**Hand-over after the customer visit: small FPV camera quadcopter**

The customer is a consumer brand that sells under its own name and has its products made under contract. It wants a ready-to-fly camera quadcopter for beginners, who steer it from a phone and watch live video. It expects 30,000 a year.

**Flight**
- At most 200 x 200 mm in plan with everything fitted, 35 mm high and 70 g ready to fly.
- 3.7 V nominal supply, rated at 16 W average for 0.11 h (6.6 minutes) of flight per charge.
- Full lift at least 1.5 times its own weight.
- It holds its height when the controls are released.
- Used indoors and outdoors in calm, dry air.

**Camera and link**
- Fixed forward view, 720p, over 2.4 GHz Wi-Fi, 25 m in the open.
- Owners will also stream with the craft standing on a table, rotors stopped, in still air at 25 °C. It must not overheat.

**Handling**
- Beginners fly into walls. The propellers must not touch a flat wall, whatever side it comes from, with the craft leaning up to 25° towards it.
- The battery is changed by hand, without tools, and no bare cell may be handled. Charging is from the brand's 5 V lead with a micro-USB B plug.
- Pressing the power button must stop the rotors even if the software has hung.
- Owners replace propellers and whatever protects them with one small cross-head screwdriver. Propellers of the wrong hand must be easy to tell apart.

**Look**
- Mostly glossy white, with no screw heads in the upper side of the body. The brand's buyers judge it from above, in the box.

The contract maker has not been chosen. Processes and suppliers are open.

# The design

## What 70 g and 6.6 minutes demand

At the mass limit each of the four rotors carries 17.5 g in hover. Full lift must reach 1.5 x 70 = 105 g, or 26 g a rotor. The flight takes 16 W x 0.11 h = 1.76 Wh. A 520 mAh cell holds 3.7 x 0.52 = 1.92 Wh, which leaves 9 % in hand before the cell's own losses. That small margin decides several choices below. I budget 58 g for the craft, of which the cell takes 13 g and the motors with their shafts 11.7 g.

## Large slow propellers need a gear

Ideal hover power is T^1.5 / √(2ρA). Propellers this small turn about half of their shaft power into lift.

| Option at 17.5 g a rotor | Result |
|---|---|
| 46 mm propeller, direct | 1.13 W ideal each, against 0.69 W at 75 mm. Four cost about 3.5 W more at the shafts, over twice the margin of 1.5 W |
| 75 mm propeller, direct on a 7 mm coreless motor | 2.2 mN m / 0.50 mN m/A = 4.4 A at full lift, too much for this motor |
| **75 mm propeller, one spur stage** | 34/11 = 3.09:1 brings the motor to 0.71 mN m, or 1.4 A before losses |

I take the third. The estimates per rotor are:

| | Hover | Full |
|---|---|---|
| Lift | 16 g | 32 g |
| Rotor speed | 10,000 rpm | 14,000 rpm |
| Rotor torque | 1.1 mN m | 2.2 mN m |
| Motor current with losses | 1 A | 1.8 A |

At full lift the motor turns at 43,300 rpm. At 19,000 rpm/V that uses 2.3 V of the 3.2 V that the loaded cell gives, and the rest drives current through the winding. The continuous limit is 1.25 A, for 22 g a rotor or 88 g in all. Full lift is for short climbs. An average of 16 W, about 1.3 W of it for boards and lamps, means some 1.4 A a motor. That is over the limit, so the motor or its cooling must be improved before release.

The rotor axes stand on a 79 mm square. The blade circles are 74.6 mm across, so neighbours pass with 4.4 mm between them.

## Stacking motor, gear and propeller within the height

The motor stands upright in a cup under each pod, with its top 18.5 mm above the floor. The gear runs beside the motor's shaft at 6.75 mm centres, and the hub ends at 30 mm.

The rotor shaft has its own tower beside the cup, with two flanged sintered bushes. The tooth force is 2.2 mN m / 5.1 mm = 0.43 N, or 0.46 N along the line of action. Because the gear overhangs, the upper bush takes about 0.7 N. That is 0.14 MPa at 1.4 m/s, or 0.2 MPa·m/s, where oil-filled bronze usually stands well over 1. A clip under the lower bush takes the lift. End play is 0.15 mm at each bush.

Three ribs grip each motor. Two slots in the cup open its can to the propeller's wash.

## Keeping propellers off walls

A full ring at blade height would also keep fingers out from the side. Set 2 mm clear of the blades, in the same 3 x 2.2 mm section, it spreads the rotors by about 6 mm and needs about 180 mm more rim per rotor than an outer arc. Four of them add about 4.1 g, or 7 % of the mass, and about 11 % more rotor power. That is more than the 9 % in hand.

I use an open arc on two spokes, below the blades. Its collar fits round the motor cup and is screwed up under arm and pod. On the diagonal, its tightest direction, the arc stands 8 mm beyond the blade circle and about 12 mm below the blades' upper edge. The blades clear a wall up to atan(8/12) = 34° of lean. It stops walls, not fingers or table edges. Whether the brand will sell open blades to beginners has still to be asked; if not, the guard must close round them.

## A battery that slides out of the tail

A belly hatch over a loose pouch cell would have the owner pull a plug by its leads and carry a bare cell. Instead the cell lies in a closed pack that forms the tail of the body. It slides 55 mm to the rear, and its plug meets a socket under the flight board.

A thumb tongue in the tail carries the latch, whose barb overlaps its catch by 0.75 mm. A wall on the pack's lid stops the tongue after about 6°; the strain at its root is still to be worked out. The cell has 0.9 mm of room to swell. Peak current is 4 x 1.8 + 0.6 = 7.8 A, within the plug's 10 A and the cell's 13 A (25C).

## Boards, wires and stopping the rotors

The flight board lies over the pack and the video board above its front half. A barometer inside a foam frame, under a foam cap, serves height hold. The power button holds the controller in reset, and pull-downs on the motor transistors then cut the current whatever the software does.

Each arm carries two motor leads and two lamp leads, all plugged in. Four wires link the boards, and a flat cable serves the camera. The antenna is a wire of about 31 mm, a quarter wave at 2.4 GHz. Nineteen slots in chin and waist let air past the video board.

## Materials and processes at 30,000 a year

| Pieces | Material | Process | What it asks of the shape |
|---|---|---|---|
| Upper and lower shell | ABS | injection moulding | 1 and 1.15 mm walls, draft, window edges leaning 3° where the mould halves meet |
| Nose insert, battery tray, lid, tail cover | ABS | injection moulding | thin walls, thick blocks cored out; tray, lid and cover can be solvent-cemented |
| Propellers, guards | PP | injection moulding | tough in knocks; thin sections |
| Gears | acetal | injection moulding | even web and rim, bore held closely |
| Pinions | PA6 | injection moulding | bore held closely, for a knurled shaft |
| Rotor shafts | stainless steel 304 | cold heading, then grooving, tapping, grinding | hexagon formed in the head |
| Feet; foam pads | EPDM; foam | die cutting | flat outlines |
| Boards | FR4 | etched and reflowed | surface-mounted sockets, since pins would stand in the pack's way |

Motors, bushes, clips, screws, cell, camera, lamps, power switch and connectors are bought.

## Building up from the lower shell

1. Bushes, feet, motors with pinions, then shafts with gears and clips go into the lower shell.
2. Lamps, flight board, camera in its nose insert and video board follow.
3. The upper shell closes on a 0.6 mm lip. Four body screws from below hold it.
4. Guards go on from below. Four arm screws pass through them into the upper shell, and four pod screws hold the outer ears of their collars to the lower shell.
5. Propellers follow, one screw each. One raised pip marks the clockwise hand and two the other, on blade and pod alike.
6. Cell and plug go into the tray, lid and tail cover are cemented on, and the finished pack slides in last.

For service, with the propellers, the guards, the upper shell and a clip off, gear and shaft lift out and free the motor.

## Against the brief

| Target | Verdict |
|---|---|
| 200 x 200 x 35 mm | met as modelled: about 172 x 172 x 30 mm; the guards' added room must fit in the 28 mm left in plan |
| 70 g | to be weighed: 58 g budgeted, but piece estimates run to 63 g, and stronger guards and a larger cell will take part of the 7 g left |
| 3.7 V, 16 W, 0.11 h | not yet met: an average of 16 W takes the motors over their continuous limit; the flight needs 1.76 of 1.92 Wh, with little left for an aged cell or heavier guards; sagging by 0.5 V at 7.8 A, the cell loses about 8 % at this load, so it should be larger |
| Lift 1.5 x weight | to be tested: 4 x 32 = 128 g estimated, 1.8 times the 70 g limit |
| Height hold, indoors and out in calm, dry air; 720p over 25 m | to be tested |
| Streaming on a table at 25 °C | to be tested: estimated 69 to 74 °C at the video board's posts, 0.2 mm from the pack, whose cell should usually stay below 60 °C; its temperature has to be worked out, and the board given a heat spreader or vents above it |
| Clear of walls at 25° lean | met by geometry, to 34°; missed in a hit at 2 m/s, for which the guard is too weak |
| Battery by hand, no bare cell; micro-USB | met in layout; the latch's force is to be tested |
| Button stops rotors | not yet met: the circuit cuts the motors, but the button's small stroke must work the switch every time; the middle of its pad is, seen from above, only 9.5 mm from the blade circles, too near for a finger, and must move inward or be shielded |
| Owner's repairs, marked hands | repairs met: one screw a propeller, two a guard; whether owners notice pips 0.2 mm high is to be tested |
| No screws in the top of the body, mostly gloss white | met: white shells, the upper one from a polished mould, and a black nose; ribs as thick as the 1 mm wall may show as sinks, so their roots should be thinned |
| 30,000 a year | processes suit it; not costed |

Weak spots that stay open:
- A guard may yield from about 5 N on its rim. At 25° of lean only 8 cos 25° - 12 sin 25° = 2.2 mm part blades and wall; over that, 5 N takes up 11 mJ, and 63 g at 2 m/s bring 126 mJ. Before release the arc needs more strength and more room to yield, at some cost in mass; the model that follows does not have them yet. With its rim 13 mm further out the craft is about 198 mm wide, and 21 cos 25° - 12 sin 25° = 14 mm part blades and wall. The guard must then still hold 126 / 14 = 9 N on average, and on longer spokes. The rim's reach, the spokes' section, the collar's hold on the arm and the mass have to be worked out together, then tried against a wall.
- The latch force is uncertain, from under 3 N to 9 N; the tongue's thickness must be set to suit thumb and root.
- The button needs only 0.35 mm of travel, which moulding play can eat into. The lower shell stops it only after about 1 mm, which leaves some 0.6 mm for play. As it must stop a hung craft, that is to be tested at the worst play, and the nub lengthened if it falls short.
- The camera's foam lies behind it and not in front, so the camera's face bears on the hard nose insert. If knocks harm it, it needs a foam frame in front too.
- Walls are thin beside several screws; any that split at the driving torque must be thickened.

design.py (build123d, millimetres) builds the pieces and their assembly, and ends with product, the parts list, where each made piece names the folder of its shop programs. Part 1 of 2:

FILE: design.py
import math
from bisect import bisect
from functools import cache
from itertools import accumulate

from build123d import *
from build123d.topology import SkipClean


# ---- Layout. The nose is at -X. An arm's own X runs outboard from its rotor axis.
ROTOR = 39.5                                     # rotor axes from both centre lines
ARM_REACH = ROTOR * math.sqrt(2)
ARM_NAMES = ("front left", "front right", "rear right", "rear left")
ARM_ANGLES = (225, 135, 45, 315)
BLADE_ANGLES = (-36, 43.5, -42, 39)
SEAM = 18                                        # height of the seam between the shells
WALL, LOWER_WALL, RIB, TALL_RIB = 1, 1.15, 0.9, 1.1
DRAFT, BOSS_DRAFT, PILOT_DRAFT = 0.75, 1.5, 1
SHUT_OFF = 3                                     # lean of a window's edge where the mould's halves shut on each other
SHUT_SLOPE = math.tan(math.radians(SHUT_OFF))
PLAY, LEAD_IN, NEAR = 0.2, 0.3, 0.05
LIP_H, LIP_OUT, LIP_IN, LIP_PLAY = 0.6, 0.6, 1.08, 0.08   # the lower shell's lip, by its depths inside the skin

# ---- Skin. Rows of the plan: x, y on the seam, then x, y where the shoulder meets the crown.
NOSE_PLAN = [(-35.3, 0, -33.3, 0), (-35.3, 4, -33.3, 3), (-35.3, 7.3, -33.2, 5.4), (-35.1, 9.1, -32.9, 6.5), (-34, 10.6, -32.1, 7.3), (-31.2, 12.1, -29.8, 8.2), (-27.6, 13.1, -26, 9.3)]
NOTCH_PLAN = [(25.1, 13.9, 22.4, 11.3), (23.9, 16, 20.5, 15.4), (24.5, 18.4, 21.7, 19.4)]
WAIST_PLAN = [(17.9, 24.3, 19.9, 22.2), (14.2, 21, 15.6, 18.2), (10.4, 18.4, 11, 14.7), (6, 16.7, 5.9, 12.6)]
WAIST = (0, 16.2, 0, 12)
TAIL_PLAN = [(28, 12.8, 26.5, 9.3), (31.5, 11.8, 30, 8.5), (33.7, 10.1, 31.8, 7.3), (34.8, 7.2, 32.7, 5.3), (35.2, 3.6, 33, 2.7), (35.3, 0, 33.1, 0)]
ARM_PLAN = [(-21, 4.35, 1.6), (-16, 4.4, 1.6), (-11.5, 4.75, 2), (-7.5, 5.5, 2.9), (-4.3, 6.6, 4.1), (-1.8, 7.4, 5)]   # along the arm; half widths at seam and crown
POD_R, POD_CROWN_R, POD_HOLE = 7.7, 5.4, 6.2
# Heights on the centre line (x, z) and on the arms (y, z), the share of the former (y, share), and the shoulder (inward, up)
BACK = dict(keel=[(-52, 21), (-36, 22.8), (-28, 24), (-16, 24.9), (0, 25.3), (16, 24.9), (28, 24), (36, 22.9), (52, 21)],
            arms=[(0, 21.4), (14, 21.4), (22, 21.6), (30, 22.1), (40, 22.4), (52, 22.4)],
            share=[(0, 1), (5, 0.96), (9, 0.83), (12, 0.6), (15, 0.29), (18, 0.1), (22, 0.01), (26, 0), (32, 0), (52, 0)],
            shoulder=[(0, 0), (0.03, 0.2), (0.1, 0.41), (0.24, 0.62), (0.45, 0.8), (0.71, 0.94), (1, 1.04)])
BELLY = dict(keel=[(-52, 9), (-36, 5.6), (-28, 4.1), (-20, 3.4), (-12, 3.3), (0, 3.3), (14, 3.3), (28, 3.3), (36, 3.5), (52, 4.4)],
             arms=[(0, 14.2), (26, 14.2), (52, 14.2)],
             share=[(0, 1), (4, 1), (8, 0.99), (11, 0.92), (14, 0.64), (17, 0.33), (20.5, 0.11), (25, 0.01), (32, 0), (52, 0)],
             shoulder=[(0, 0), (0.04, 0.25), (0.09, 0.49), (0.18, 0.71), (0.36, 0.89), (0.65, 0.98), (1, 1.03)])
SPINE = [(-31.5, 5, -0.4), (-27, 6.8, 0.1), (-20, 8.2, 0.3), (-10, 9.3, 0.35), (0, 9.7, 0.35), (10, 9.2, 0.35), (20, 7.8, 0.3), (24, 7, 0.1), (27.5, 6.2, -0.4)]   # x, half width, rise
PLATEAU_Z, PLATEAU_R, PLATEAU_TIP, PLATEAU_TIP_R = 23.2, 4.4, 5.8, 2.4
PIP_R, PIP_H, PIP_PITCH, POD_PIP_X, BLADE_PIP_X = 0.55, 0.2, 1.4, -5.5, 8.5   # on pod and blade, one pip marks hand A and two hand B

# ---- Thread-forming screws
SCREW_D, SCREW_HEAD, SCREW_HEAD_H, SHORT_SCREW, POD_SCREW, LONG_SCREW = 1.4, 2.7, 1.16, 5, 7, 10
PILOT, PILOT_FLOOR, CLEAR, BOSS_D, HEAD_ROOM = 1.1, 1, 1.6, 3.2, 3
BODY_SCREWS = [(x, y) for x in (-20.3, 20.3) for y in (-13.7, 13.7)]
BODY_SEAT, BOSS_JOINT, NEST_TOP, NEST_D = 14.5, 16, 17, 5.4
NEST_BORE, ARM_CLEAR = BOSS_D + 2 * PLAY, 1.8                                       # the lip locates the shells, so the bosses have room; ISO 273 coarse
ARM_SCREW_X, POD_SCREW_X, POD_BOSS_TOP, POST_D = -15.5, 4.7, 17.8, 3.6

# ---- Drive: a 7 x 16 coreless motor and one spur stage
MODULE, PINION_TEETH, GEAR_TEETH, SHIFT, DEDENDUM = 0.3, 11, 34, 0.3, 1.4
PINION_THINNING, GEAR_THINNING = 0.03, 0.06      # the backlash lets the centres close by 0.12
CENTRES = MODULE * (PINION_TEETH + GEAR_TEETH) / 2
FOOT_D, FOOT_T = 6, 1
MOTOR_D, MOTOR_L, MOTOR_Z, MOTOR_SHAFT, MOTOR_SHAFT_L = 7, 16.5, FOOT_T + WALL, 1, 3
MOTOR_TOP, MOTOR_FLOAT = MOTOR_Z + MOTOR_L, 0.25
CUP_D, CUP_BORE, CRUSH_W, CRUSH_TOP, CRUSH = 9.2, 7.15, 0.4, 13, 0.04   # the ribs' crests have no draft
CRUSH_ANGLES, COOLING_SLOT, COOLING_TOP = (0, 135, -135), (31, 113), 10   # degrees round the cup, from the tower; the slot at its top
CHANNEL_X, CHANNEL_D, CHANNEL_BORE, CUP_DRAFT = -10.3, 4, 1.9, 1.25
TOWER_D, TOWER_Z, TOWER_WEB, TOWER_BORE = 5.7, 10.5, 3, 2.6
BUSH_D, BUSH_GRIP, BUSH_BORE, BUSH_L, BUSH_FLANGE, BUSH_FLANGE_T, BUSH_CHAMFER = 3.5, 0.05, 2, 2, 4.2, 0.5, 0.2
BUSH_SEAT = BUSH_D - BUSH_GRIP
SEAT_LIMITS, HUB_LIMITS = [-0.035, 0.035], [-0.05, 0.02]   # of the moulded bores that must grip: the bushes' seats, and the bores of gear and pinion
END_PLAY = 0.15                                  # at each bush
CLIP_D, CLIP_T, CLIP_GAP, GROOVE_D, GROOVE_W = 4, 0.4, 1.28, 1.5, 0.5   # DIN 6799 1.5
GROOVE_Z = TOWER_Z - BUSH_FLANGE_T - END_PLAY - CLIP_T
GROOVE_TOP = GROOVE_Z + GROOVE_W
GEAR_Z = SEAM + BUSH_FLANGE_T + END_PLAY
GEAR_RISE, GEAR_FACE, GEAR_BOSS, GEAR_BORE, GEAR_RIM = 0.3, 1.6, 4.4, 1.94, 7.4
GEAR_TOP, GATE_ROOM = 21.8, 1                    # the room between gear and propeller takes the vestiges of both their gates
SHAFT_D, SHAFT_Z, SHAFT_TOP, SHAFT_CHAMFER = 1.97, GROOVE_Z - 0.9, 27.2, 0.2
HEX_AF, HEX_Z, HEX_PLAY = 2.4, GEAR_Z + 1.5, 0.05        # the shaft's head, which gear and propeller sit on
HUB_SCREW_L, HUB_SCREW_PITCH, TAP_DEPTH, DRILL_DEPTH = 4, 0.3, 3.6, 4.6   # M1.4
PINION_Z, PINION_FACE, PINION_BORE, SPLINE_H = MOTOR_TOP + 0.3, 1.9, 0.99, 0.04

# ---- Propeller. Rows: radius, y and z of the leading edge, y and z of the trailing edge, camber, thickness
BLADE = [(1.5, -1.3, 28.9, 1, 26.6, 0, 1.3), (3, -1.9, 29, 0.6, 26.6, 0.1, 1.2), (6, -3.2, 29.1, 0.5, 26.3, 0.25, 1.1), (10, -4.4, 29.2, 1.5, 25.7, 0.45, 1), (15, -5.1, 29.2, 3.3, 25.4, 0.6, 0.95),
         (20, -5.2, 29.1, 4.4, 25.7, 0.6, 0.9), (25, -4.8, 29, 4.8, 26.3, 0.55, 0.85), (30, -4.1, 28.9, 4.6, 26.8, 0.45, 0.85), (38, -2.3, 28.7, 3.5, 27.5, 0.25, 0.85)]
BLADE_STATIONS = (1.5, 3, 5, 7.5, 10, 13, 16, 20, 24, 28, 33, 38)
BLADE_TIP = [(34.8, -3.6), (36.6, 0.3), (37.1, 4.2)]
BLADE_EDGE = 0.5
HUB_Z, HUB_WAIST, HUB_TOP, HUB_D, HUB_TOP_D, HUB_SEAT, HUB_RECESS = GEAR_TOP + GATE_ROOM, 24.6, 30, 5.1, 4.6, 28.4, 2.9

# ---- Guard
GUARD_CENTRE, GUARD_ANGLE, GUARD_W, GUARD_CORNER = -4.7, 44, 3, 3.7                 # where the spokes aim, half their spread
GUARD_T, GUARD_EDGE, GUARD_BEND, KEEL_W, KEEL_END = 2.2, 0.55, 20, 2.6, 39
GUARD_RISE = [(2.2, 12.3), (11, 12.3), (41, 16.6), (48.6, 16.6)]                    # middle line of a spoke, out to the rim's: radius, height; the rim runs below the blades
COLLAR_Z, COLLAR_TOP, COLLAR_PLAY = 10.5, 13.5, 0.4
COLLAR_FRONT, EAR_R = 5.4, 2.2

# ---- Nose and camera
NOSE_X, NOSE_BACK, NOSE_W = -37.2, -33.8, 17.5
NOSE_H, NOSE_R, LENS_Z, LENS_HOLE = 11.2, 2.5, 15, 5.8
CAMERA, CAMERA_X, CAMERA_BACK, BARREL_D = 8.5, -34.2, -29.2, 5.5
POCKET_BACK, NOSE_TAB_X, NOSE_TAB_W, NOSE_TAB_H = -32, -33.1, 8, 0.8
TAB_SEAT_PITCH, PAD_W, PAD_T, PAD_SQUEEZE = 6, 6, 1.5, 0.4                          # ribs that the tabs bear on, and the foam that presses them there
BACKREST_X, BACKREST_TOP = CAMERA_BACK + PAD_T - PAD_SQUEEZE, 18.6

# ---- Battery pack
TAIL_X, TONGUE = 28.1, [(21.8, 0), (23, 4.3), (28.1, 8.9)]                          # the seam, and the tongue's tip, flank and root
DISH = [(24.5, 4.6, -0.5), (26.5, 5.8, 0.1), (28.5, 6.6, 0.28), (30.8, 6.3, 0.3), (32.2, 5.3, 0.12), (33.3, 3.8, -0.5)]   # x, half width, depth
GRIP_RIBS, GRIP_L, GRIP_W, GRIP_H = (22.9, 24.2, 25.5), 4.4, 0.7, 0.3
COVER_WALL, LUG_Z, LUG_Y, LUG_X, CHEEK_LUG = 1.25, 16.3, 4.5, (32.8, 33.95), (9.4, 11)   # the cover's lugs in the tray
CELL_L, CELL_W, CELL_T, CELL_R, CELL_X, CELL_Z = 44, 18, 8, 2.4, -13.4, 5.6         # size 801844
CELL_SWELL = 0.9                                                                    # room over the cell
TRAY_X, TRAY_W, TRAY_Z, TRAY_TOP, TRAY_R = -17, 21.2, CELL_Z - RIB, CELL_Z + CELL_T + CELL_SWELL, 2.9
RIM_END = TAIL_X + (SEAM - TRAY_TOP) * SHUT_SLOPE                                   # where the tray's rim meets the tail
TRAY_NOSE, NOSE_SLOPE = 1.8, math.tan(math.radians(30))                             # the pack's lead-in
LID_TOP, LID_END, LID_LIP = TRAY_TOP + WALL, 31.2, 0.8
HOOK_X, HOOK_HEEL, HOOK_W, HOOK_T, HOOK_Z = 13.4, 23.1, 4, 1.2, 21.4
BARB_X, BARB_H, CATCH_Z, CATCH_GAP = 15.5, 0.95, 22.8, 0.3
STOP_X, STOP_W, STOP_GAP = 22.5, 6, 0.6                                             # the wall that ends the tongue's travel
LATCH_TURN, PACK_TRAVEL = 5.5, 55
PLUG_W, PLUG_H, PLUG_NECK, PLUG_X, PLUG_BACK = 6, 3.2, 4.6, -22, -15
PLUG_Z = TRAY_TOP - PLUG_H / 2 - 0.05
KEEPER_X, KEEPER_Y, KEEPER_T, KEEPER_RAMP = (17.2, 26.6), 8.8, 0.7, 2.4             # rails that keep the pack down
GUIDE_X, GUIDE_TOP = (6.4, 19.5), 12                                                # rails at its sides
BAY_X, BAY_PLAY = (25, TAIL_X + WALL), 0.25                                         # the bay's mouth is eased to the pack's section
VENT_PITCH, VENT_L, VENT_W = 2.4, 4, 1.1
VENTS = [(-25.7, 8.2, 4), (-20.2, 0, 3), (0, 12, 4)]                                # x, y to both sides, count: in the chin, and in the waist beside the pack

# ---- Boards and what stands on them
BOARD_T, FLIGHT_Z, VIDEO_Z = 0.8, 16, 18.9
FLIGHT_TOP, VIDEO_TOP = FLIGHT_Z + BOARD_T, VIDEO_Z + BOARD_T
FLIGHT_HALF = [(-24.5, 4.5), (-16, 4.5), (-16, 9.1), (-18.2, 11.3), (-11.8, 17.7), (-8.7, 14.6), (8.7, 14.6), (11.8, 17.7), (18.2, 11.3), (16, 9.1), (16, 6.6), (22, 6.6)]
FLIGHT_SCREWS = [(x, y) for x in (-6.4, 6.4) for y in (-12.5, 12.5)]
VIDEO_HALF = [(-28.4, 9.4), (-26.4, 10.2), (-17.6, 10.2), (-16.4, 9), (-2.6, 9)]
VIDEO_SCREWS = [(-19.1, -7.8), (-19.1, 7.8)]
SOCKET_L, SOCKET_H, SOCKET_RIM, SOCKET_SILL, PIN_PITCH, PLUG_IN, PLUG_TOP = 4.5, 1.4, 1.5, 0.3, 1.2, 3.7, 1.65   # Pico-EZmate, surface-mounted, plugged from above
SOCKET_R, SOCKET_SIDE, LINK_X = 20.3, 2.25, 6.4                                     # their mouths: along and beside each diagonal, and on the centre line
LAMP_SOCKET_L, LAMP_SOCKET_W, LAMP_SOCKET_H, LAMP_PITCH, LAMP_PLUG_TOP = 3.8, 2, 1.75, 0.8, 2.3   # SUR, surface-mounted, plugged from above
LAMP_SOCKET_R, LAMP_SOCKET_SIDE = 18.1, -2.35
ARM_SIDES, PLUG_GRIP = (-1, 1, -1, 1), 0.04                                         # the side of each arm on which its motor's leads run
BATTERY_SOCKET_X, BATTERY_SOCKET_L, BATTERY_SOCKET_W, LEAD_PITCH = -17.6, 6.4, PLUG_W + 1.6, 2.5
SOCKET_EAR_X, SOCKET_EAR = -20.2, 1.4                                               # its mounting ribs
USB_Y, USB_W, USB_L, USB_H = 15.5, 7.5, 5, 2.45                                     # micro-USB B
SWITCH_Y, SWITCH_W, SWITCH_L, SWITCH_H, PLUNGER_OUT, SWITCH_STROKE = -13.5, 4.5, 2.6, 3.3, 0.9, 0.25
FLAT_SOCKET_X, FLAT_SOCKET_L, FLAT_SOCKET_W, FLAT_SOCKET_H = -16.4, 5.6, 15.2, 2    # 24 ways at 0.5 mm
FOAM_AT, FOAM_W, FOAM_WINDOW, FOAM_T, FOAM_CAP_T, FOAM_R = (17.2, 0), 9.4, 3.2, 2, 1, 0.6
LINK_PADS, ANTENNA_PAD = [(-3.8, 1.8 * k - 2.7) for k in range(4)], (-24, -8)
LED_X, LED_D, LED_Z, LED_BOSS, ARM_RIB_X = -22.5, 3, 16, 5, -32
WIRE_D, LAMP_WIRE_D = 0.6, 0.4

# ---- Button and USB window
BUTTON_SLOT_X, BUTTON_SLOT_W, BUTTON_ROOT = 2.6, 1.25, -12.3
BUTTON_PAD_AT, BUTTON_PAD_TILT, BUTTON_PAD_D, BUTTON_PAD_H = (0, -14.4, 21.8), 47, 2.2, 0.2
BUTTON_GAP, BUTTON_NOTCH, NUB_GAP, BUTTON_TURN = 0.2, 0.5, 0.1, 4.1
BUTTON_BACK = [(-11.4, 22.8), (-12.2, 22.9), (-13.4, 21.8), (-14.3, 20.1)]         # y, z of the tongue's inside: 0.7 under the skin at its root, running out into the wall
USB_WINDOW, USB_NOTCH_Y, USB_WINDOW_Z = 8.4, 14.5, (16.4, 20.4)

UP = (Align.CENTER, Align.CENTER, Align.MIN)
SUB, KEEP = Mode.SUBTRACT, Mode.INTERSECT


# ======================================================================== features and skin

def peg(d, root, tip, draft=DRAFT, mode=Mode.ADD):
    """A drafted round along Z, d across at its tip."""
    wide = d / 2 + abs(tip - root) * math.tan(math.radians(draft))
    with Locations((0, 0, min(root, tip))):
        if draft:
            Cone(*((wide, d / 2) if tip > root else (d / 2, wide)), abs(tip - root), align=UP, mode=mode)
        else:
            Cylinder(d / 2, abs(tip - root), align=UP, mode=mode)


def block(x0, x1, width, z0, z1, mode=Mode.ADD):
    with Locations(((x0 + x1) / 2, 0, min(z0, z1))):
        Box(abs(x1 - x0), width, abs(z1 - z0), align=UP, mode=mode)


def rib(x0, x1, width, root, tip, mode=Mode.ADD, draft=DRAFT):
    """A drafted block along Z, of these sizes at its tip."""
    grow = 2 * abs(tip - root) * math.tan(math.radians(draft))
    ends = [Wire.make_rect(abs(x1 - x0) + more, width + more, Plane(((x0 + x1) / 2, 0, z))) for more, z in ((grow, root), (0, tip))]
    add(Solid.make_loft(ends, ruled=True), mode=mode)


def both_sides(half):
    return half + [(x, -y) for x, y in half[::-1]]


def curve(rows):
    """The natural cubic spline through rows (u, value), as a function of u."""
    us, vs = zip(*rows)
    steps = [b - a for a, b in zip(us, us[1:])]
    slopes = [(b - a) / h for a, b, h in zip(vs, vs[1:], steps)]
    bends = [0.0] * len(us)
    for _ in range(30):
        for k in range(1, len(us) - 1):
            bends[k] = (6 * (slopes[k] - slopes[k - 1]) - steps[k - 1] * bends[k - 1] - steps[k] * bends[k + 1]) / (2 * (steps[k - 1] + steps[k]))

    def value(u):
        k = min(max(bisect(us, u) - 1, 0), len(steps) - 1)
        a, b = u - us[k], us[k + 1] - u
        return vs[k] + slopes[k] * a - a * b * ((steps[k] + b) * bends[k] + (steps[k] + a) * bends[k + 1]) / (6 * steps[k])
    return value


def arm(angle, x=0, y=0, z=0):
    """A place in an arm's own frame."""
    return Rot(0, 0, angle) * Pos(ARM_REACH + x, y, z)


def arms(x=0, z=0):
    return [arm(angle, x, 0, z) for angle in ARM_ANGLES]


@cache
def crown(side):
    """Height of the back (side 1) or of the belly (side -1) over x, y."""
    table = BACK if side > 0 else BELLY
    across = lambda rows: curve([(-y, v) for y, v in rows[:0:-1]] + rows)
    keel, limbs, share = curve(table["keel"]), across(table["arms"]), across(table["share"])
    return lambda x, y: limbs(y) + (keel(x) - limbs(y)) * share(y)


def under_crown(side, x, y, depth):
    """The point that lies `depth` inside the crown, square to it."""
    z, e = crown(side), 0.01
    normal = Vector((z(x - e, y) - z(x + e, y)) / (2 * e), (z(x, y - e) - z(x, y + e)) / (2 * e), 1).normalized()
    return Vector(x, y, z(x, y)) - normal * side * depth


@cache
def plan():
    """Seam line and crown line all round, as four splines of one parameter, and the stations on them."""
    def row(x, y, xc, yc):
        a, b = arm(45, x, y).position, arm(45, xc, yc).position
        return a.X, a.Y, b.X, b.Y
    flank = lambda way: [row(x, way * seam, x, way * top) for x, seam, top in ARM_PLAN]
    pod = [row(*(r * f(math.radians(a)) for r in (POD_R, POD_CROWN_R) for f in (math.cos, math.sin))) for a in range(-81, 82, 27)]
    rear = NOTCH_PLAN + flank(-1) + pod + flank(1)[::-1] + WAIST_PLAN
    half = NOSE_PLAN + [(-x, y, -xc, yc) for x, y, xc, yc in rear] + [WAIST] + rear[::-1] + TAIL_PLAN
    rows = half + [(x, -y, xc, -yc) for x, y, xc, yc in half[-2:0:-1]]
    laps = rows * 3
    us = [0, *accumulate((math.dist(a[:2], b[:2]) + math.dist(a[2:], b[2:])) / 2 for a, b in zip(laps, laps[1:]))]
    return [curve(list(zip(us, column))) for column in zip(*laps)], us[len(rows):2 * len(rows) + 1]


def arch(points, foot, stations):
    """A spline through the points, closed by three lines at the height `foot`."""
    feet = [Vector(p.X, p.Y, foot) for p in (points[-1], points[0])]
    return Wire([Edge.make_spline(points, parameters=list(stations)), *Wire.make_polygon([points[-1], *feet, points[0]], close=False).edges()])


@cache
def skin(side, depth=0):
    """Fuselage, arms and pods above (side 1) or below (side -1) the seam: a lofted shoulder under a lofted crown.
    With depth, the room that lies so far inside."""
    lines, knots = plan()
    shoulder = (BACK if side > 0 else BELLY)["shoulder"]
    inward, rise = (curve(list(enumerate(column))) for column in zip(*shoulder))

    def outer(u, v):
        x, y, xc, yc = (line(u) for line in lines)
        x, y = x + (xc - x) * inward(v), y + (yc - y) * inward(v)
        return Vector(x, y, SEAM + (crown(side)(x, y) - SEAM) * rise(v))

    def point(u, v, e=0.01):
        normal = (outer(u, v + e) - outer(u, v - e)).cross(outer(u + e, v) - outer(u - e, v)).normalized()
        inside = outer(u, v) - normal * side * depth
        return inside if v else Vector(inside.X, inside.Y, SEAM)

    ring = lambda points: Wire([Edge.make_spline(points, periodic=True, parameters=knots)])
    nets = [[point(u, v) for u in knots[:-1]] for v in range(len(shoulder))]
    rings, lid = [ring(net) for net in nets], ring([Vector(p.X, p.Y, SEAM + side * 17) for p in nets[-1]])
    bands = [rings[:3], rings[2:]] if depth and side < 0 else [rings]    # inside the belly: side wall, then bilge
    flanks = Solid(Shell([*(face for band in bands for face in Shell.make_loft(band).faces()), *Shell.make_loft([rings[-1], lid], ruled=True).faces(), Face(lid), Face(rings[0])])).fix()
    ys = [k * 2.5 for k in range(-20, 21)]
    sections = [arch([Vector(x, p.Y, p.Z) for p in (under_crown(side, x, y, depth) for y in ys)], SEAM - side * 8, ys) for x in range(-50, 51, 5)]
    return (flanks & Solid.make_loft(sections)).solid()


def hollow(outer, room):
    """The wall between a body and the room inside it; both stand on the seam."""
    on_seam = lambda face: face.geom_type == GeomType.PLANE and all(abs(v.Z - SEAM) < 0.001 for v in face.vertices())
    rim = Compound(outer.faces().filter_by(on_seam)).cut(*room.faces().filter_by(on_seam))
    return Solid(Shell([*(face for body in (outer, room) for face in body.faces() if not on_seam(face)), *rim.faces()])).fix()


def band(outer, inner, z0, z1):
    """A strip all round the seam, between two depths inside the skin; it stops short of the button."""
    (x, y, *_), knots = plan()
    at = lambda u: Vector(x(u), y(u), z0)
    inward = lambda u: (at(u + 0.01) - at(u - 0.01)).normalized().cross(Vector(0, 0, 1))
    ring = lambda depth: Wire([Edge.make_spline([at(u) + inward(u) * depth for u in knots[:-1]], periodic=True, parameters=knots)])
    with BuildPart() as strip:
        add(Solid.extrude(Face(ring(outer), [ring(inner)]), (0, 0, z1 - z0)))
        with Locations((0, -WAIST[1])):
            block(-BUTTON_SLOT_X - 1 - outer, BUTTON_SLOT_X + 1 + outer, 6, z0 - 1, z1 + 1, SUB)
    return strip.part


def pips(count, x, height):
    """The mark of a rotor's hand, about x; height gives the surface's y and z there."""
    for k in range(count):
        place = x + PIP_PITCH * (k - (count - 1) / 2)
        with Locations(Pos(place, *height(place)) * Pos(0, 0, PIP_H - PIP_R) * Rot(0, 90, 0)):
            Sphere(PIP_R)


def swell(rows, way):
    """A low panel that follows the back and stands out of it (way 1) or is sunk into it (way -1); rows: x, half width, rise."""
    half, rise = (curve([(r[0], r[k]) for r in rows]) for k in (1, 2))
    across = [(-1.15, 0.7), (-1, 0.3), (-0.85, 0.07), (-0.6, 0), (-0.3, 0), (0, 0), (0.3, 0), (0.6, 0), (0.85, 0.07), (1, 0.3), (1.15, 0.7)]
    xs = [rows[0][0] + (rows[-1][0] - rows[0][0]) * k / 12 for k in range(13)]
    line = lambda x: [Vector(x, f * half(x), crown(1)(x, f * half(x)) + way * (rise(x) - fall)) for f, fall in across]
    return Solid.make_loft([arch(line(x), SEAM + 5 - way * 4, [f for f, _ in across]) for x in xs])


def teardrop(r, tip, tip_r):
    """A face round two circles: r at the origin and tip_r at -tip on X."""
    c = (tip_r - r) / tip
    s = math.sqrt(1 - c * c)
    a, b, b2, a2 = both_sides([(r * c, r * s), (tip_r * c - tip, tip_r * s)])
    return Face(Wire([Edge.make_three_point_arc(a2, (r, 0), a), Edge.make_line(a, b), Edge.make_three_point_arc(b, (-tip - tip_r, 0), b2), Edge.make_line(b2, a2)]))


@cache
def plateau(depth=0):
    """The teardrop on a pod, over gear and pinion; with depth, the room under it."""
    steps = [(1.3 - depth, -2.4), (0.6 - depth, -depth)] if depth else [(1.25, -2.4), (1, -1.2), (0.55, -0.35), (0, 0)]
    return Solid.make_loft([Pos(0, 0, PLATEAU_Z + dz) * teardrop(PLATEAU_R + more, PLATEAU_TIP, PLATEAU_TIP_R + more).outer_wire() for more, dz in steps])


@cache
def back_skin():
    with BuildPart() as back:
        add(skin(1))
        add(swell(SPINE, 1))
    return back.part


@cache
def tail_zone(gap):
    """All that belongs to the battery pack above the seam, seen from the top, and `gap` more."""
    tip, flank, root = TONGUE
    with BuildPart() as zone:
        with BuildSketch(Plane.XY.offset(SEAM - 6)):
            with BuildLine():
                ThreePointArc(flank, tip, (flank[0], -flank[1]))
                Polyline(*both_sides([flank, root, (TAIL_X, 17), (45, 17)]))
            make_face()
            if gap:
                offset(amount=gap, kind=Kind.INTERSECTION)
        extrude(amount=16)
    return zone.part


@cache
def tail_zone_below(gap):
    """The same below the seam; its faces lean."""
    with BuildPart() as zone:
        rib(TAIL_X - gap + SEAM * SHUT_SLOPE, 45, 32, SEAM + 2, 0, draft=SHUT_OFF)
    return zone.part


def nose_outline(gap=0):
    """The nose insert from the front, about the lens, and `gap` more; it narrows a little below the seam."""
    y, z = NOSE_W / 2 - NOSE_R, NOSE_H / 2 - NOSE_R
    low = y - 2 * z * SHUT_SLOPE
    with BuildSketch() as outline:
        Polygon((-low, -z), (low, -z), (y, z), (-y, z), align=None)
        offset(amount=NOSE_R + gap)
    return outline.sketch


@cache
def nose_window():
    outline = nose_outline(PLAY / 2)
    with BuildPart() as window:
        with BuildSketch(Plane.YZ.offset(NOSE_X - 1)):
            with Locations((0, LENS_Z)):
                add(outline)
        extrude(amount=NOSE_TAB_X - NOSE_X + 1 - PLAY / 2)
        for way in (1, -1):
            split(bisect_by=Plane((NOSE_X, 0, SEAM), z_dir=(1, 0, way * SHUT_SLOPE)))
    return window.part


@cache
def usb_window():
    low, high = USB_WINDOW_Z
    with BuildPart() as window:
        with BuildSketch(Plane.XZ.offset(-USB_NOTCH_Y + 1)):
            with Locations((0, (low + high) / 2)):
                RectangleRounded(USB_WINDOW, high - low, 0.8)
        extrude(amount=-4)
    return window.part


@cache
def button_gap():
    """The gap under the button's tongue; its floor in the lower shell stops a hard push."""
    return Solid.make_box(2 * BUTTON_SLOT_X, 4, BUTTON_GAP + BUTTON_NOTCH, Plane((-BUTTON_SLOT_X, -WAIST[1] - 1.5, SEAM - BUTTON_NOTCH)))


# ======================================================================== shells

@cache
def upper_outside():
    with BuildPart() as outside:
        add(back_skin())
        with Locations(*arms()):
            add(plateau())
        for count in (1, 2):
            with Locations(*arms()[count - 1::2]):
                pips(count, POD_PIP_X, lambda x: (0, PLATEAU_Z))
        with Locations(Pos(BUTTON_PAD_AT) * Rot(BUTTON_PAD_TILT, 0, 0)):
            peg(BUTTON_PAD_D, -0.6, BUTTON_PAD_H, 58)
    return outside.part


@cache
def upper_fittings():
    with BuildPart() as fittings:
        with GridLocations(0, 2 * KEEPER_Y, 1, 2):                       # keepers, with a ramp at the bay's mouth
            rib(*KEEPER_X, KEEPER_T, 26, LID_TOP + PLAY)
        with BuildSketch(Plane.XZ):
            end, low = KEEPER_X[1], LID_TOP + PLAY
            Polygon((end - KEEPER_RAMP, low), (end + KEEPER_RAMP, low), (end + KEEPER_RAMP, low + 2 * KEEPER_RAMP * NOSE_SLOPE), align=None)
        extrude(amount=KEEPER_Y + 1, both=True, mode=SUB)
        with Locations(*BODY_SCREWS):                                    # bosses that nest in the lower shell's
            peg(BOSS_D, 26, BOSS_JOINT, BOSS_DRAFT)
        with Locations(*arms(ARM_SCREW_X)):
            peg(BOSS_D, 24, BOSS_JOINT, BOSS_DRAFT)
        with Locations(*arms(-CENTRES - 1)), Locations((0, -4.6), (0, 4.6)):   # ribs that keep the motors down
            rib(-RIB / 2, RIB / 2, 4, 24, MOTOR_TOP + MOTOR_FLOAT)
        with GridLocations(0, TAB_SEAT_PITCH, 1, 2):                     # seats of the nose insert's upper tab
            rib(NOSE_TAB_X - 1.5, NOSE_TAB_X - 0.02, RIB, 24, LENS_Z + NOSE_H / 2 + PLAY)
        rib(BARB_X + CATCH_GAP, BARB_X + CATCH_GAP + WALL, HOOK_W + 2, 26, CATCH_Z)   # the latch's catch
        with Locations((0, SWITCH_Y - PLUNGER_OUT - NUB_GAP - 1)):       # the button's nub
            rib(-0.6, 0.6, 2, 23, SEAM + BUTTON_GAP + 0.05)
    return fittings.part


@cache
def upper_room():
    with BuildPart() as room:
        add(skin(1, WALL))
        with Locations(*arms()):
            add(plateau(WALL))
        add(upper_fittings(), mode=SUB)
    return room.part


@cache
def upper_pilots():
    with BuildPart() as pilots:
        with Locations(*BODY_SCREWS):
            peg(PILOT_FLOOR, BOSS_JOINT, BODY_SEAT + SHORT_SCREW + 2.1, PILOT_DRAFT)
        with Locations(*arms(ARM_SCREW_X)):
            peg(PILOT_FLOOR, BOSS_JOINT, COLLAR_Z + LONG_SCREW + 0.55, PILOT_DRAFT)
    return pilots.part


@cache
def upper_openings():
    with BuildPart() as openings:
        with BuildSketch(Plane.XY.offset(SEAM - 1)):
            with Locations((-BUTTON_SLOT_X, BUTTON_ROOT - 3), (BUTTON_SLOT_X, BUTTON_ROOT - 3)):
                SlotOverall(6, BUTTON_SLOT_W, rotation=90)
            with Locations((0, USB_NOTCH_Y + 2)):
                RectangleRounded(USB_WINDOW - 0.4, 4, 0.6)
        extrude(amount=8)
        with Locations(*arms()):
            peg(POD_HOLE, PLATEAU_Z - WALL - 0.5, PLATEAU_Z + 1, 0)
        with BuildSketch(Plane.YZ):                                      # thins the button's tongue
            Polygon(*BUTTON_BACK, (BUTTON_BACK[0][0], BUTTON_BACK[-1][1]), align=None)
        extrude(amount=BUTTON_SLOT_X, both=True)
        add([tail_zone(PLAY), usb_window(), button_gap()])
        add(band(LIP_OUT - LIP_PLAY, LIP_IN + 0.6, SEAM - 0.3, SEAM + LIP_H + LIP_PLAY))   # the rebate for the lower shell's lip
    return openings.part


@cache
def make_upper_shell():
    with BuildPart() as shell:
        add(hollow(upper_outside(), upper_room()))
        add(upper_fittings().split(Plane.XY.offset(SEAM), Keep.BOTTOM))
        add([upper_openings(), nose_window(), upper_pilots()], mode=SUB)
    return shell.part


@cache
def motor_cup():
    """What hangs under a pod: the motor's cup, its wire channel and the bearing tower."""
    with BuildPart() as cup:
        with Locations((-CENTRES, 0)):
            peg(CUP_D, 16, FOOT_T, CUP_DRAFT)
        with Locations((CHANNEL_X, 0)):
            peg(CHANNEL_D, 16, FOOT_T, CUP_DRAFT)
        peg(TOWER_D, 16, TOWER_Z, BOSS_DRAFT)
        rib(-CENTRES, 0, TOWER_WEB, 16, TOWER_Z)
        rib(0, POD_SCREW_X + BOSS_D / 2, BOSS_D, 15.5, COLLAR_TOP)       # seat of the guard's front ear
        with Locations((ARM_SCREW_X, 0)):
            peg(POST_D, 15.5, COLLAR_TOP)
        peg(BUSH_FLANGE + PLAY, 0, TOWER_Z, PILOT_DRAFT, SUB)            # a flute that lets the lower bush's flange pass
    return cup.part


def bore(d, mouth, floor, mode=Mode.ADD):
    """A parallel seat along Z with a lead-in at its mouth."""
    peg(d, mouth, floor, 0, mode)
    peg(d, mouth, mouth + math.copysign(LEAD_IN, floor - mouth), 30, mode)


@cache
def motor_seat():
    """The room for a 7 mm motor and its leads, with three crush ribs."""
    crest = MOTOR_D / 2 - CRUSH
    with BuildPart() as crush:
        for z, x, width in ((FOOT_T, crest, CRUSH_W + 0.4), (CRUSH_TOP, crest, CRUSH_W), (CRUSH_TOP + 1.5, crest + 0.4, CRUSH_W)):
            with BuildSketch(Plane.XY.offset(z)):
                Polygon(*both_sides([(x + 0.5, width / 2 + 0.5), (x, width / 2)]), align=None)
        loft(ruled=True)
    with BuildPart() as seat:
        with Locations((-CENTRES, 0)):
            peg(CUP_BORE, SEAM - 0.5, MOTOR_Z, 0.6)
        with Locations((CHANNEL_X, 0)):
            peg(CHANNEL_BORE, SEAM - 0.5, MOTOR_Z, 0.6)
        with Locations(*[Location((-CENTRES, 0), angle) for angle in CRUSH_ANGLES]):
            add(crush.part, mode=SUB)
    return seat.part


@cache
def cooling_slots():
    """Two slots up each cup, which lay the motor's can open to the propeller's wash."""
    first, last = COOLING_SLOT
    with BuildPart() as pair:
        with BuildSketch(Plane.XY.offset(COOLING_TOP)):
            corners = [(1, first), (CUP_D, first), (CUP_D, last), (1, last)]
            Polygon(*[(r * math.cos(math.radians(a)), r * math.sin(math.radians(a))) for r, a in corners], align=None)
        extrude(amount=-COOLING_TOP, taper=-SHUT_OFF)
        mirror(about=Plane.XZ)
        peg(FOOT_D, COOLING_TOP + 1, 0, SHUT_OFF, SUB)
    return Compound([place * slot for place in arms(-CENTRES) for slot in pair.solids()])


@cache
def lower_outside():
    with BuildPart() as wells:
        with Locations(*BODY_SCREWS):
            peg(HEAD_ROOM, 2, BODY_SEAT)
        for places, top in ((VIDEO_SCREWS, VIDEO_Z), (FLIGHT_SCREWS, FLIGHT_Z)):   # these core the boards' posts
            with Locations(*places):
                peg(CLEAR - 0.1, 2, top - SHORT_SCREW - LOWER_WALL, PILOT_DRAFT)
        with Locations(*arms()):                                         # the lower bush's seat
            bore(BUSH_SEAT, TOWER_Z, TOWER_Z + BUSH_L + PLAY)
    with BuildPart() as outside:
        add(skin(-1))
        with Locations(*arms()):
            add(motor_cup())
        add(wells.part, mode=SUB)
    return outside.part


@cache
def lower_fittings():
    with BuildPart() as fittings:
        with Locations(*[(x - 0.6, math.copysign(abs(y) + 2.6, y)) for x, y in VIDEO_SCREWS]):   # webs from the video board's posts to the front nests
            rib(-WALL, WALL, 3.6, 3, NEST_TOP - WALL)
        with Locations(*arms()):
            peg(TOWER_D, 13, SEAM, BOSS_DRAFT)
            rib(TOWER_D / 2 - 1, POD_R, BOSS_D - PLAY, 13, POD_BOSS_TOP)  # boss of the guard's front screw
            rib(ARM_RIB_X, ARM_SCREW_X, RIB, 9, LED_Z - LEAD_IN)         # a keel past the lamp's hole
        with Locations(*arms(ARM_SCREW_X)):                              # nests, tied to both walls of the arm
            rib(-WALL, WALL, 9, 13, NEST_TOP - PLAY)
            peg(NEST_D - PLAY, 13, NEST_TOP, PILOT_DRAFT)
            peg(NEST_BORE, NEST_TOP, BOSS_JOINT, 3, SUB)
        with Locations(*arms(LED_X)):
            peg(LED_BOSS, 12, LED_Z, BOSS_DRAFT)
        with Locations(*[Location((x, y), math.degrees(math.atan2(y, x))) for x, y in BODY_SCREWS]):   # nests, joined to the wall
            rib(0, 5, NEST_D - 1, 3, NEST_TOP)
            peg(NEST_D, 3, NEST_TOP, PILOT_DRAFT)
            peg(NEST_BORE, NEST_TOP, BOSS_JOINT, 3, SUB)
        with Locations(*FLIGHT_SCREWS):                                  # posts, tied to the wall; they guide the pack too
            peg(BOSS_D, 3, FLIGHT_Z, PILOT_DRAFT)
            peg(PILOT_FLOOR, FLIGHT_Z, FLIGHT_Z - SHORT_SCREW, PILOT_DRAFT, SUB)
        with Locations(*[(x, math.copysign(abs(y) + 3, y)) for x, y in FLIGHT_SCREWS]):
            rib(-WALL / 2, WALL / 2, 4, 3, FLIGHT_Z - 1)
        with Locations(*VIDEO_SCREWS):                                   # these stop the pack
            peg(POST_D, 3, VIDEO_Z, PILOT_DRAFT)
            peg(PILOT_FLOOR, VIDEO_Z, VIDEO_Z - SHORT_SCREW, PILOT_DRAFT, SUB)
        with GridLocations(0, TRAY_W + 2 * PLAY + TALL_RIB, 1, 2):       # guides from the rear nests to the posts
            rib(*GUIDE_X, TALL_RIB, 3, GUIDE_TOP)
        front = BATTERY_SOCKET_X - BATTERY_SOCKET_L - 2 * NEAR           # the battery socket's cradle takes the plug's push and pull, and props the board
        rib(front - TALL_RIB, front, PLUG_W, 3, FLIGHT_Z)
        with GridLocations(0, BATTERY_SOCKET_W + 2 * PLAY + 2.6, 1, 2):
            rib(SOCKET_EAR_X + 2 * NEAR, SOCKET_EAR_X + 2 * NEAR + TALL_RIB, 2.6, 3, FLIGHT_Z)
        rib(BACKREST_X, BACKREST_X + TALL_RIB, CAMERA + 0.5 + 2 * WALL, 3, BACKREST_TOP)   # behind the camera's pad, with a lead-in
        with BuildSketch(Plane.XZ):
            Polygon((BACKREST_X - 0.2, BACKREST_TOP - 1), (BACKREST_X + 0.6, BACKREST_TOP), (BACKREST_X - 0.2, BACKREST_TOP), align=None)
        extrude(amount=CAMERA, both=True, mode=SUB)
        with GridLocations(0, CAMERA + 0.5 + WALL, 1, 2):                # cheeks that take a knock on the nose
            rib(POCKET_BACK + PLAY, BACKREST_X + WALL / 2, WALL - 0.1, 3, LENS_Z + 1)
        with GridLocations(0, TAB_SEAT_PITCH, 1, 2):                     # seats of the nose insert's lower tab
            rib(NOSE_TAB_X - 1.5, NOSE_TAB_X - 0.02, RIB, 4, LENS_Z - NOSE_H / 2 - PLAY)
    return fittings.part


@cache
def lower_room():
    with SkipClean(), BuildPart() as room:
        add(skin(-1, LOWER_WALL), clean=False)
        add(trough(*BAY_X, TRAY_W + 2 * BAY_PLAY, TRAY_Z, TRAY_TOP, TRAY_R), clean=False)
        add(lower_fittings(), clean=False, mode=SUB)
        with Locations(*arms()):
            add(motor_seat(), clean=False)
    return room.part


@cache
def vent():
    with BuildPart() as slot:
        for z, more in ((2, 0), (14, 0.24)):                             # drafted toward the core
            with BuildSketch(Plane.XY.offset(z)):
                SlotOverall(VENT_L + more, VENT_W + more, rotation=90)
        loft(ruled=True)
    return slot.part


@cache
def lower_openings():
    with BuildPart() as openings:
        with Locations(*arms()):
            bore(BUSH_SEAT, SEAM, SEAM - BUSH_L - PLAY)
            peg(TOWER_BORE, SEAM - BUSH_L - PLAY, TOWER_Z + BUSH_L + PLAY, BOSS_DRAFT)
        with Locations(*arms(ARM_SCREW_X)):
            peg(ARM_CLEAR, COLLAR_TOP, BOSS_JOINT, 0)
        with Locations(*arms(POD_SCREW_X)):
            peg(PILOT - NEAR, POD_BOSS_TOP, COLLAR_TOP, DRAFT)
        with Locations(*arms(LED_X)):
            bore(LED_D + 0.1, LED_Z, 12)
        with Locations(*BODY_SCREWS):
            peg(CLEAR, BODY_SEAT, BOSS_JOINT, 0)
        for x, y, count in VENTS:
            with Locations((x, 0)), GridLocations(VENT_PITCH, 2 * y, count, 2 if y else 1):
                add(vent())
        add([usb_window(), button_gap()])
    return openings.part


@cache
def lower_lip():
    return band(LIP_OUT, LIP_IN, SEAM, SEAM + LIP_H).cut(usb_window())


@cache
def make_lower_shell():
    walls = hollow(lower_outside(), lower_room())
    posts, lip, openings, slots = lower_fittings().split(Plane.XY.offset(SEAM), Keep.TOP), lower_lip(), lower_openings(), cooling_slots()
    ends = tail_zone_below(PLAY), nose_window()
    with SkipClean(), BuildPart() as shell:
        add([walls, lip, *posts], clean=False)
        add([openings, slots, *ends], clean=False, mode=SUB)
    return shell.part


def make_nose_insert():
    across = lambda x: Plane.YZ.offset(x).shift_origin((x, 0, LENS_Z))
    outline = nose_outline()
    with BuildPart() as nose:
        with BuildSketch(across(NOSE_BACK)):
            add(outline)
        extrude(amount=NOSE_X - NOSE_BACK, taper=1)
        fillet(nose.faces().sort_by(Axis.X)[0].edges(), 0.8)
        with BuildSketch(across(NOSE_BACK)):                             # the camera's pocket
            Rectangle(CAMERA + 2.4, NOSE_H)
        extrude(amount=POCKET_BACK - NOSE_BACK)
        with BuildSketch(across(NOSE_TAB_X)):                            # tabs behind the shells' walls
            Rectangle(NOSE_TAB_W, NOSE_H + 2 * NOSE_TAB_H)
        extrude(amount=POCKET_BACK - NOSE_TAB_X)
        with BuildSketch(across(CAMERA_X)):
            Rectangle(CAMERA + 0.1, CAMERA + 0.1)
        extrude(amount=POCKET_BACK - CAMERA_X, mode=SUB)
        with BuildSketch(across(NOSE_X + WALL)):                         # cored from behind
            with GridLocations(CAMERA + 4.4, 0, 2, 1):
                RectangleRounded(1.8, NOSE_H - 4, 0.8)
            Circle(BARREL_D / 2 + 0.5)
        extrude(amount=NOSE_BACK - NOSE_X - WALL, mode=SUB)
        with Locations(Plane(across(NOSE_X).origin, z_dir=(-1, 0, 0))):
            CounterSinkHole(LENS_HOLE / 2, LENS_HOLE / 2 + 0.5, 2, 90)
    return nose.part


# ======================================================================== battery pack

def trough(x0, x1, width, floor, top, corner, nose=0):
    """A drafted, round-bottomed length along X, `width` wide at the tray's top. Sides and floor taper over `nose` at its front."""
    lean = lambda z: (z - TRAY_TOP) * math.tan(math.radians(DRAFT))
    with BuildPart() as length:
        for x, inset in ([(x0, nose * NOSE_SLOPE)] if nose else []) + [(x0 + nose, 0), (x1, 0)]:
            with BuildSketch(Plane.YZ.offset(x)) as section:
                low, high = (width / 2 - inset + lean(z) for z in (floor + inset, top))
                Polygon((-low, floor + inset), (low, floor + inset), (high, top), (-high, top), align=None)
                fillet(section.vertices().group_by(Axis.Y)[0], corner - inset)
        loft(ruled=True)
        split(bisect_by=Plane((x0, 0, top), z_dir=(1, 0, math.tan(math.radians(DRAFT)))).offset(0.01))
    return length.part


@cache
def tray_openings():
    """The room over the tray's rim, and the notch for the plug."""
    with BuildPart() as openings:
        rib(TRAY_X - 1, RIM_END + 1, TRAY_W + 2 * NEAR, SEAM + 1, TRAY_TOP, draft=SHUT_OFF)
        split(bisect_by=Plane((RIM_END, 0, TRAY_TOP), z_dir=(-1, 0, math.tan(math.radians(DRAFT)))))
        rib(TRAY_X - 0.5, TRAY_X + 1.5, PLUG_NECK + 0.1, TRAY_TOP, TRAY_TOP - PLUG_H - 0.1, draft=SHUT_OFF)
    return openings.part


@cache
def make_battery_tray():
    with BuildPart() as tray:
        add(hollow(skin(-1) & tail_zone_below(0), skin(-1, WALL) & tail_zone_below(-WALL)))
        add(trough(TRAY_X, TAIL_X + WALL, TRAY_W, TRAY_Z, TRAY_TOP, TRAY_R, TRAY_NOSE))
        add(trough(TRAY_X + RIB - NEAR, TAIL_X + 2 * WALL, TRAY_W - 2 * RIB, CELL_Z, SEAM + 1, TRAY_R - RIB + 0.2, TRAY_NOSE - 0.6), mode=SUB)
        rib(CELL_X - PLAY - RIB, CELL_X - PLAY, CELL_W - 5, CELL_Z - RIB / 2, PLUG_Z - 2)   # the cell's front stop
        add(tray_openings(), mode=SUB)
    return tray.part


def make_battery_lid():
    half, inside = TRAY_W / 2, TRAY_W / 2 - RIB - NEAR
    with BuildPart() as lid:
        with BuildSketch(Plane.XY.offset(TRAY_TOP)):
            Polygon(*both_sides([(TRAY_X, half - TRAY_NOSE * NOSE_SLOPE), (TRAY_X + TRAY_NOSE, half), (RIM_END - NEAR, half), (RIM_END - NEAR, inside), (LID_END, inside)])[::-1], align=None)
        extrude(amount=LID_TOP - TRAY_TOP)
        with BuildSketch(Plane.XZ):                                      # lead-in
            Polygon((TRAY_X, LID_TOP - 0.5), (TRAY_X + 0.5 / NOSE_SLOPE, LID_TOP), (TRAY_X, LID_TOP), align=None)
        extrude(amount=half, both=True, mode=SUB)
        with GridLocations(0, 2 * inside - TALL_RIB, 1, 2):              # lips that lap the tray's walls, for the cement
            block(TRAY_X + TRAY_NOSE + 0.5, TAIL_X - 1, TALL_RIB, TRAY_TOP - LID_LIP, TRAY_TOP)
        rib(STOP_X, STOP_X + TALL_RIB, STOP_W, LID_TOP, HOOK_Z - STOP_GAP)
    return lid.part


@cache
def tail_outside():
    with BuildPart() as outside:
        add(back_skin())
        add(swell(DISH, -1), mode=SUB)
    return outside.part


def tail_lugs(reach):
    """Four ribs that lock the cover in the tray, fore and aft; they run `reach` on into its wall."""
    root, tip = (26, SEAM) if reach else (SEAM, LUG_Z)
    more = NEAR * reach
    with BuildPart() as lugs:
        with GridLocations(0, 2 * LUG_Y, 1, 2):
            rib(LUG_X[0] - more, LUG_X[1] + reach, WALL + 2 * more, root, tip)
        with GridLocations(0, sum(CHEEK_LUG) + reach, 1, 2):
            rib(TAIL_X + WALL + 3 * NEAR - more, TAIL_X + 2 * WALL + 3 * NEAR + more, CHEEK_LUG[1] - CHEEK_LUG[0] + reach + 2 * more, root, tip)
    return lugs.part


@cache
def tail_room():
    with BuildPart() as room:
        add(skin(1, COVER_WALL))
        add(tail_lugs(1), mode=SUB)
        rib(TONGUE[0][0] - 1, HOOK_HEEL, HOOK_W, 26, HOOK_Z, SUB, SHUT_OFF)   # the hook's riser
    return room.part


@cache
def tail_fittings():
    with BuildPart() as fittings:
        add(tail_lugs(0))
        for x in GRIP_RIBS:
            rise = curve([(r[0], r[2]) for r in SPINE])(x)
            with Locations(Pos(x, 0, crown(1)(x, 0) + rise + GRIP_H - GRIP_W / 2 - 0.08) * Rot(90, 0, 0)):
                Cylinder(GRIP_W / 2, GRIP_L)
        top = HOOK_Z + HOOK_T
        with BuildSketch(Plane.XZ):                                      # the hook, with a lead-in of 35 degrees
            Polygon((HOOK_X, HOOK_Z), (HOOK_HEEL, HOOK_Z), (HOOK_HEEL, top), (BARB_X, top), (BARB_X, top + BARB_H),
                    (BARB_X - 0.2, top + BARB_H), (HOOK_X, top - 0.4), align=None)
        extrude(amount=HOOK_W / 2 - 0.2, both=True)
    return fittings.part


@cache
def make_tail_cover():
    with BuildPart() as cover:
        add(hollow(tail_outside(), tail_room()))
        add(tail_zone(0), mode=KEEP)
        add(tail_fittings())
    return cover.part

# ======================================================================== rotors and guards

def blade_line(r):
    """The camber line at radius r: points, and the blade's height at each."""
    y0, z0, y1, z1, camber, thick = (curve([(row[0], row[k]) for row in BLADE])(r) for k in range(1, 7))
    steep = math.hypot(1, (z1 - z0) / (y1 - y0))
    shape = [(0, 0, 0), (0.07, 0.32, 0.6), (0.2, 0.72, 0.95), (0.4, 1, 1), (0.65, 0.85, 0.9), (0.87, 0.4, 0.55), (1, 0, 0)]
    return [(Vector(r, y0 + (y1 - y0) * f, z0 + (z1 - z0) * f + camber * bow), steep * (BLADE_EDGE + (thick - BLADE_EDGE) * full)) for f, bow, full in shape]


@cache
def blade():
    sections = []
    for r in BLADE_STATIONS:
        top, bottom = ([p + Vector(0, 0, way * h / 2) for p, h in blade_line(r)] for way in (1, -1))
        sections.append(Wire([Edge.make_spline(top), Edge.make_line(top[-1], bottom[-1]), Edge.make_spline(bottom[::-1]), Edge.make_line(bottom[0], top[0])]))
    with BuildPart() as wing:
        add(Solid.make_loft(sections))
        with BuildSketch():
            with BuildLine():
                ThreePointArc(*BLADE_TIP)
                Polyline(BLADE_TIP[-1], (40, 5), (40, -5), BLADE_TIP[0])
            make_face()
        extrude(amount=HUB_TOP + 1, mode=SUB)
    return wing.part


def hexagon(play, z0, z1, mode=Mode.ADD):
    """The hexagon by which the gear drives the shaft, and the shaft the propeller."""
    with BuildPart() as bar:
        with BuildSketch(Plane.XY.offset(z0)):
            RegularPolygon((HEX_AF + play) / 2, 6, major_radius=False)
        extrude(amount=z1 - z0)
    add(bar.part, mode=mode)


@cache
def plain_propeller():
    with BuildPart() as propeller:
        with BuildSketch(Plane.XZ):
            Polygon((0, HUB_Z), (HUB_D / 2 - 0.05, HUB_Z), (HUB_D / 2, HUB_WAIST), (HUB_TOP_D / 2, HUB_TOP), (0, HUB_TOP), align=None)
        revolve(axis=Axis.Z)
        fillet(propeller.edges().sort_by(Axis.Z)[-1], 0.4)
        with PolarLocations(0, 2):
            add(blade())
        hexagon(HEX_PLAY, HUB_Z, SHAFT_TOP, SUB)
        peg(HEX_AF - PLAY, HUB_Z, HUB_Z + 0.7, 30, SUB)                  # lead-in
        with Locations((0, 0, HUB_TOP)):                                 # the hexagon takes the torque, the screw only the lift
            CounterBoreHole(CLEAR / 2, HUB_RECESS / 2, HUB_TOP - HUB_SEAT)
    return propeller.part


def blade_back(r, way):
    """y and z of the blade's upper face, at its thickest."""
    point, height = blade_line(r)[3]
    return way * point.Y, point.Z + height / 2


@cache
def make_propeller_a():
    """Turns clockwise, seen from above."""
    with BuildPart() as propeller:
        add(plain_propeller())
        pips(1, BLADE_PIP_X, lambda r: blade_back(r, 1))
    return propeller.part


def make_propeller_b():
    with BuildPart() as propeller:
        add(mirror(plain_propeller(), Plane.XZ, mode=Mode.PRIVATE))
        pips(2, BLADE_PIP_X, lambda r: blade_back(r, -1))
    return propeller.part


@cache
def make_guard():
    rim, high = GUARD_RISE[-1]
    polar = lambda r, angle, z: Vector(GUARD_CENTRE + r * math.cos(angle), r * math.sin(angle), z)
    spoke = math.radians(GUARD_ANGLE)
    turn = math.asin(GUARD_CORNER / (rim - GUARD_CORNER))
    with BuildPart() as guard:
        with BuildLine() as path:                                        # a spoke, its corner, and half of the rim
            rising = FilletPolyline(*(polar(r, spoke, z) for r, z in GUARD_RISE[:-1]), polar((rim - GUARD_CORNER) * math.cos(turn), spoke, high), radius=GUARD_BEND)
            corner = TangentArc(rising @ 1, polar(rim, spoke - turn, high), tangent=rising % 1)
            TangentArc(corner @ 1, polar(rim, 0, high), tangent=corner % 1)
        with BuildSketch(Plane(rising @ 0, x_dir=(rising % 0).cross(Vector(0, 0, 1)), z_dir=rising % 0)):
            RectangleRounded(GUARD_W, GUARD_T, GUARD_EDGE)
        sweep(path=path.wire())
        (r0, _), (r1, z1), (r2, z2), _ = GUARD_RISE
        keel_tip = (KEEL_END, z1 + (z2 - z1) * (KEEL_END - r1) / (r2 - r1) - 0.5)
        with BuildSketch(Plane((GUARD_CENTRE, 0), x_dir=(math.cos(spoke), math.sin(spoke)), z_dir=(math.sin(spoke), -math.cos(spoke)))):
            Polygon((r0, COLLAR_Z), (r1, COLLAR_Z), keel_tip, (r1, z1), (r0, z1), align=None)
        extrude(amount=KEEL_W / 2, both=True)                            # a keel under the spoke
        mirror(about=Plane.XZ)
        with BuildSketch(Plane.XY.offset(COLLAR_Z)):                     # collar round cup and tower, with an ear for a screw at each end
            add(teardrop(COLLAR_FRONT, CENTRES, CUP_D / 2 + 1.3))
            add(teardrop(COLLAR_FRONT - PLAY, POD_SCREW_X, EAR_R), rotation=180)
            with Locations((CHANNEL_X, 0)):
                add(teardrop(CHANNEL_D / 2 + 1.3, CHANNEL_X - ARM_SCREW_X, BOSS_D / 2 + 0.3))
        extrude(amount=COLLAR_TOP - COLLAR_Z)
        with BuildSketch(Plane.XY.offset(COLLAR_Z)):
            add(teardrop(TOWER_D / 2 + PLAY, CENTRES, TOWER_WEB / 2 + 0.8))
            for x, d in ((-CENTRES, CUP_D + 2 * COLLAR_PLAY), (CHANNEL_X, CHANNEL_D + 2 * COLLAR_PLAY), (ARM_SCREW_X, CLEAR), (POD_SCREW_X, CLEAR)):
                with Locations((x, 0)):
                    Circle(d / 2)
        extrude(amount=COLLAR_TOP - COLLAR_Z, mode=SUB)
    return guard.part


def toothed(teeth, shift, thinning):
    """An involute wheel of 20 degrees, with a tooth on +X."""
    pressure, pitch = math.radians(20), MODULE * teeth / 2
    base, tip, root = pitch * math.cos(pressure), pitch + MODULE * (1 + shift), pitch - MODULE * (DEDENDUM - shift)
    involute = lambda a: math.tan(a) - a
    half = lambda r: (MODULE * (math.pi / 2 + 2 * shift * math.tan(pressure)) - thinning) / (2 * pitch) + involute(pressure) - involute(math.acos(min(base / r, 1)))
    at = lambda r, a: Vector(r * math.cos(a), r * math.sin(a))
    radii = [root + (tip - root) * k / 5 for k in range(6)]
    edges = []
    for k in range(teeth):
        a, step = 2 * math.pi * k / teeth, 2 * math.pi / teeth
        up, down = ([at(r, a + way * half(r)) for r in radii] for way in (-1, 1))
        edges += [Edge.make_spline(up), Edge.make_line(up[-1], down[-1]), Edge.make_spline(down[::-1]),
                  Edge.make_three_point_arc(down[0], at(root, a + step / 2), at(root, a + step - half(root)))]
    return Face(Wire(edges))


def make_gear():
    low = GEAR_Z + GEAR_RISE
    with BuildPart() as gear:
        with BuildSketch(Plane.XY.offset(low)):
            add(toothed(GEAR_TEETH, -SHIFT, GEAR_THINNING))
        extrude(amount=GEAR_FACE)
        peg(GEAR_RIM, low + GEAR_FACE, low + WALL, 3, SUB)
        peg(GEAR_BOSS, low, GEAR_Z)
        peg(GEAR_BOSS, low, GEAR_TOP)
        hexagon(HEX_PLAY, HEX_Z, GEAR_TOP, SUB)
        peg(HEX_AF - PLAY, GEAR_TOP, GEAR_TOP - 0.7, 30, SUB)            # lead-in
        peg(GEAR_BORE, GEAR_Z, HEX_Z, 0, SUB)                            # centres it on the journal, against the hexagon's shoulder
    return gear.part


def make_pinion():
    with BuildPart() as pinion:
        with BuildSketch():
            add(toothed(PINION_TEETH, SHIFT, PINION_THINNING))
            Circle(PINION_BORE / 2, mode=SUB)
        extrude(amount=PINION_FACE)
        chamfer(pinion.edges().filter_by(GeomType.CIRCLE).sort_by(SortBy.RADIUS)[:2], 0.15)
    return pinion.part


def make_rotor_shaft():                                                  # runs from the clip up into the hub
    with BuildPart() as shaft:
        peg(HEX_AF / math.cos(math.pi / 6) + 0.01, HEX_Z, SHAFT_TOP, 0)
        chamfer(shaft.edges().group_by(Axis.Z)[-1], LEAD_IN)
        hexagon(0, HEX_Z, SHAFT_TOP, KEEP)
        peg(SHAFT_D, HEX_Z, GROOVE_TOP, 0)
        peg(GROOVE_D, GROOVE_TOP, GROOVE_Z, 0)
        peg(SHAFT_D, GROOVE_Z, SHAFT_Z, 0)
        chamfer(shaft.edges().group_by(Axis.Z)[0], SHAFT_CHAMFER)
        peg(SCREW_D, SHAFT_TOP, SHAFT_TOP - TAP_DEPTH, 0, SUB)           # M1.4
        peg(SCREW_D - HUB_SCREW_PITCH, SHAFT_TOP, SHAFT_TOP - DRILL_DEPTH, 0, SUB)
    return shaft.part


def make_foot():
    with BuildPart() as foot:
        Cylinder(FOOT_D / 2, FOOT_T, align=UP)
    return foot.part


# ======================================================================== boards

def bare_board(half, screws):
    with BuildPart() as board:
        with BuildSketch() as outline:
            Polygon(*both_sides(half)[::-1], align=None)
            fillet(outline.vertices(), 0.8)
            with Locations(*screws):
                Circle(CLEAR / 2, mode=SUB)
        extrude(amount=BOARD_T)
    return board.part


def make_flight_board():
    return bare_board(FLIGHT_HALF, FLIGHT_SCREWS)


def make_video_board():
    return bare_board(VIDEO_HALF, VIDEO_SCREWS)


def foam_pad(width, thickness, window=0):
    with BuildPart() as foam:
        with BuildSketch():
            RectangleRounded(width, width, FOAM_R)
            if window:
                RectangleRounded(window, window, FOAM_R, mode=SUB)
        extrude(amount=thickness)
    return foam.part
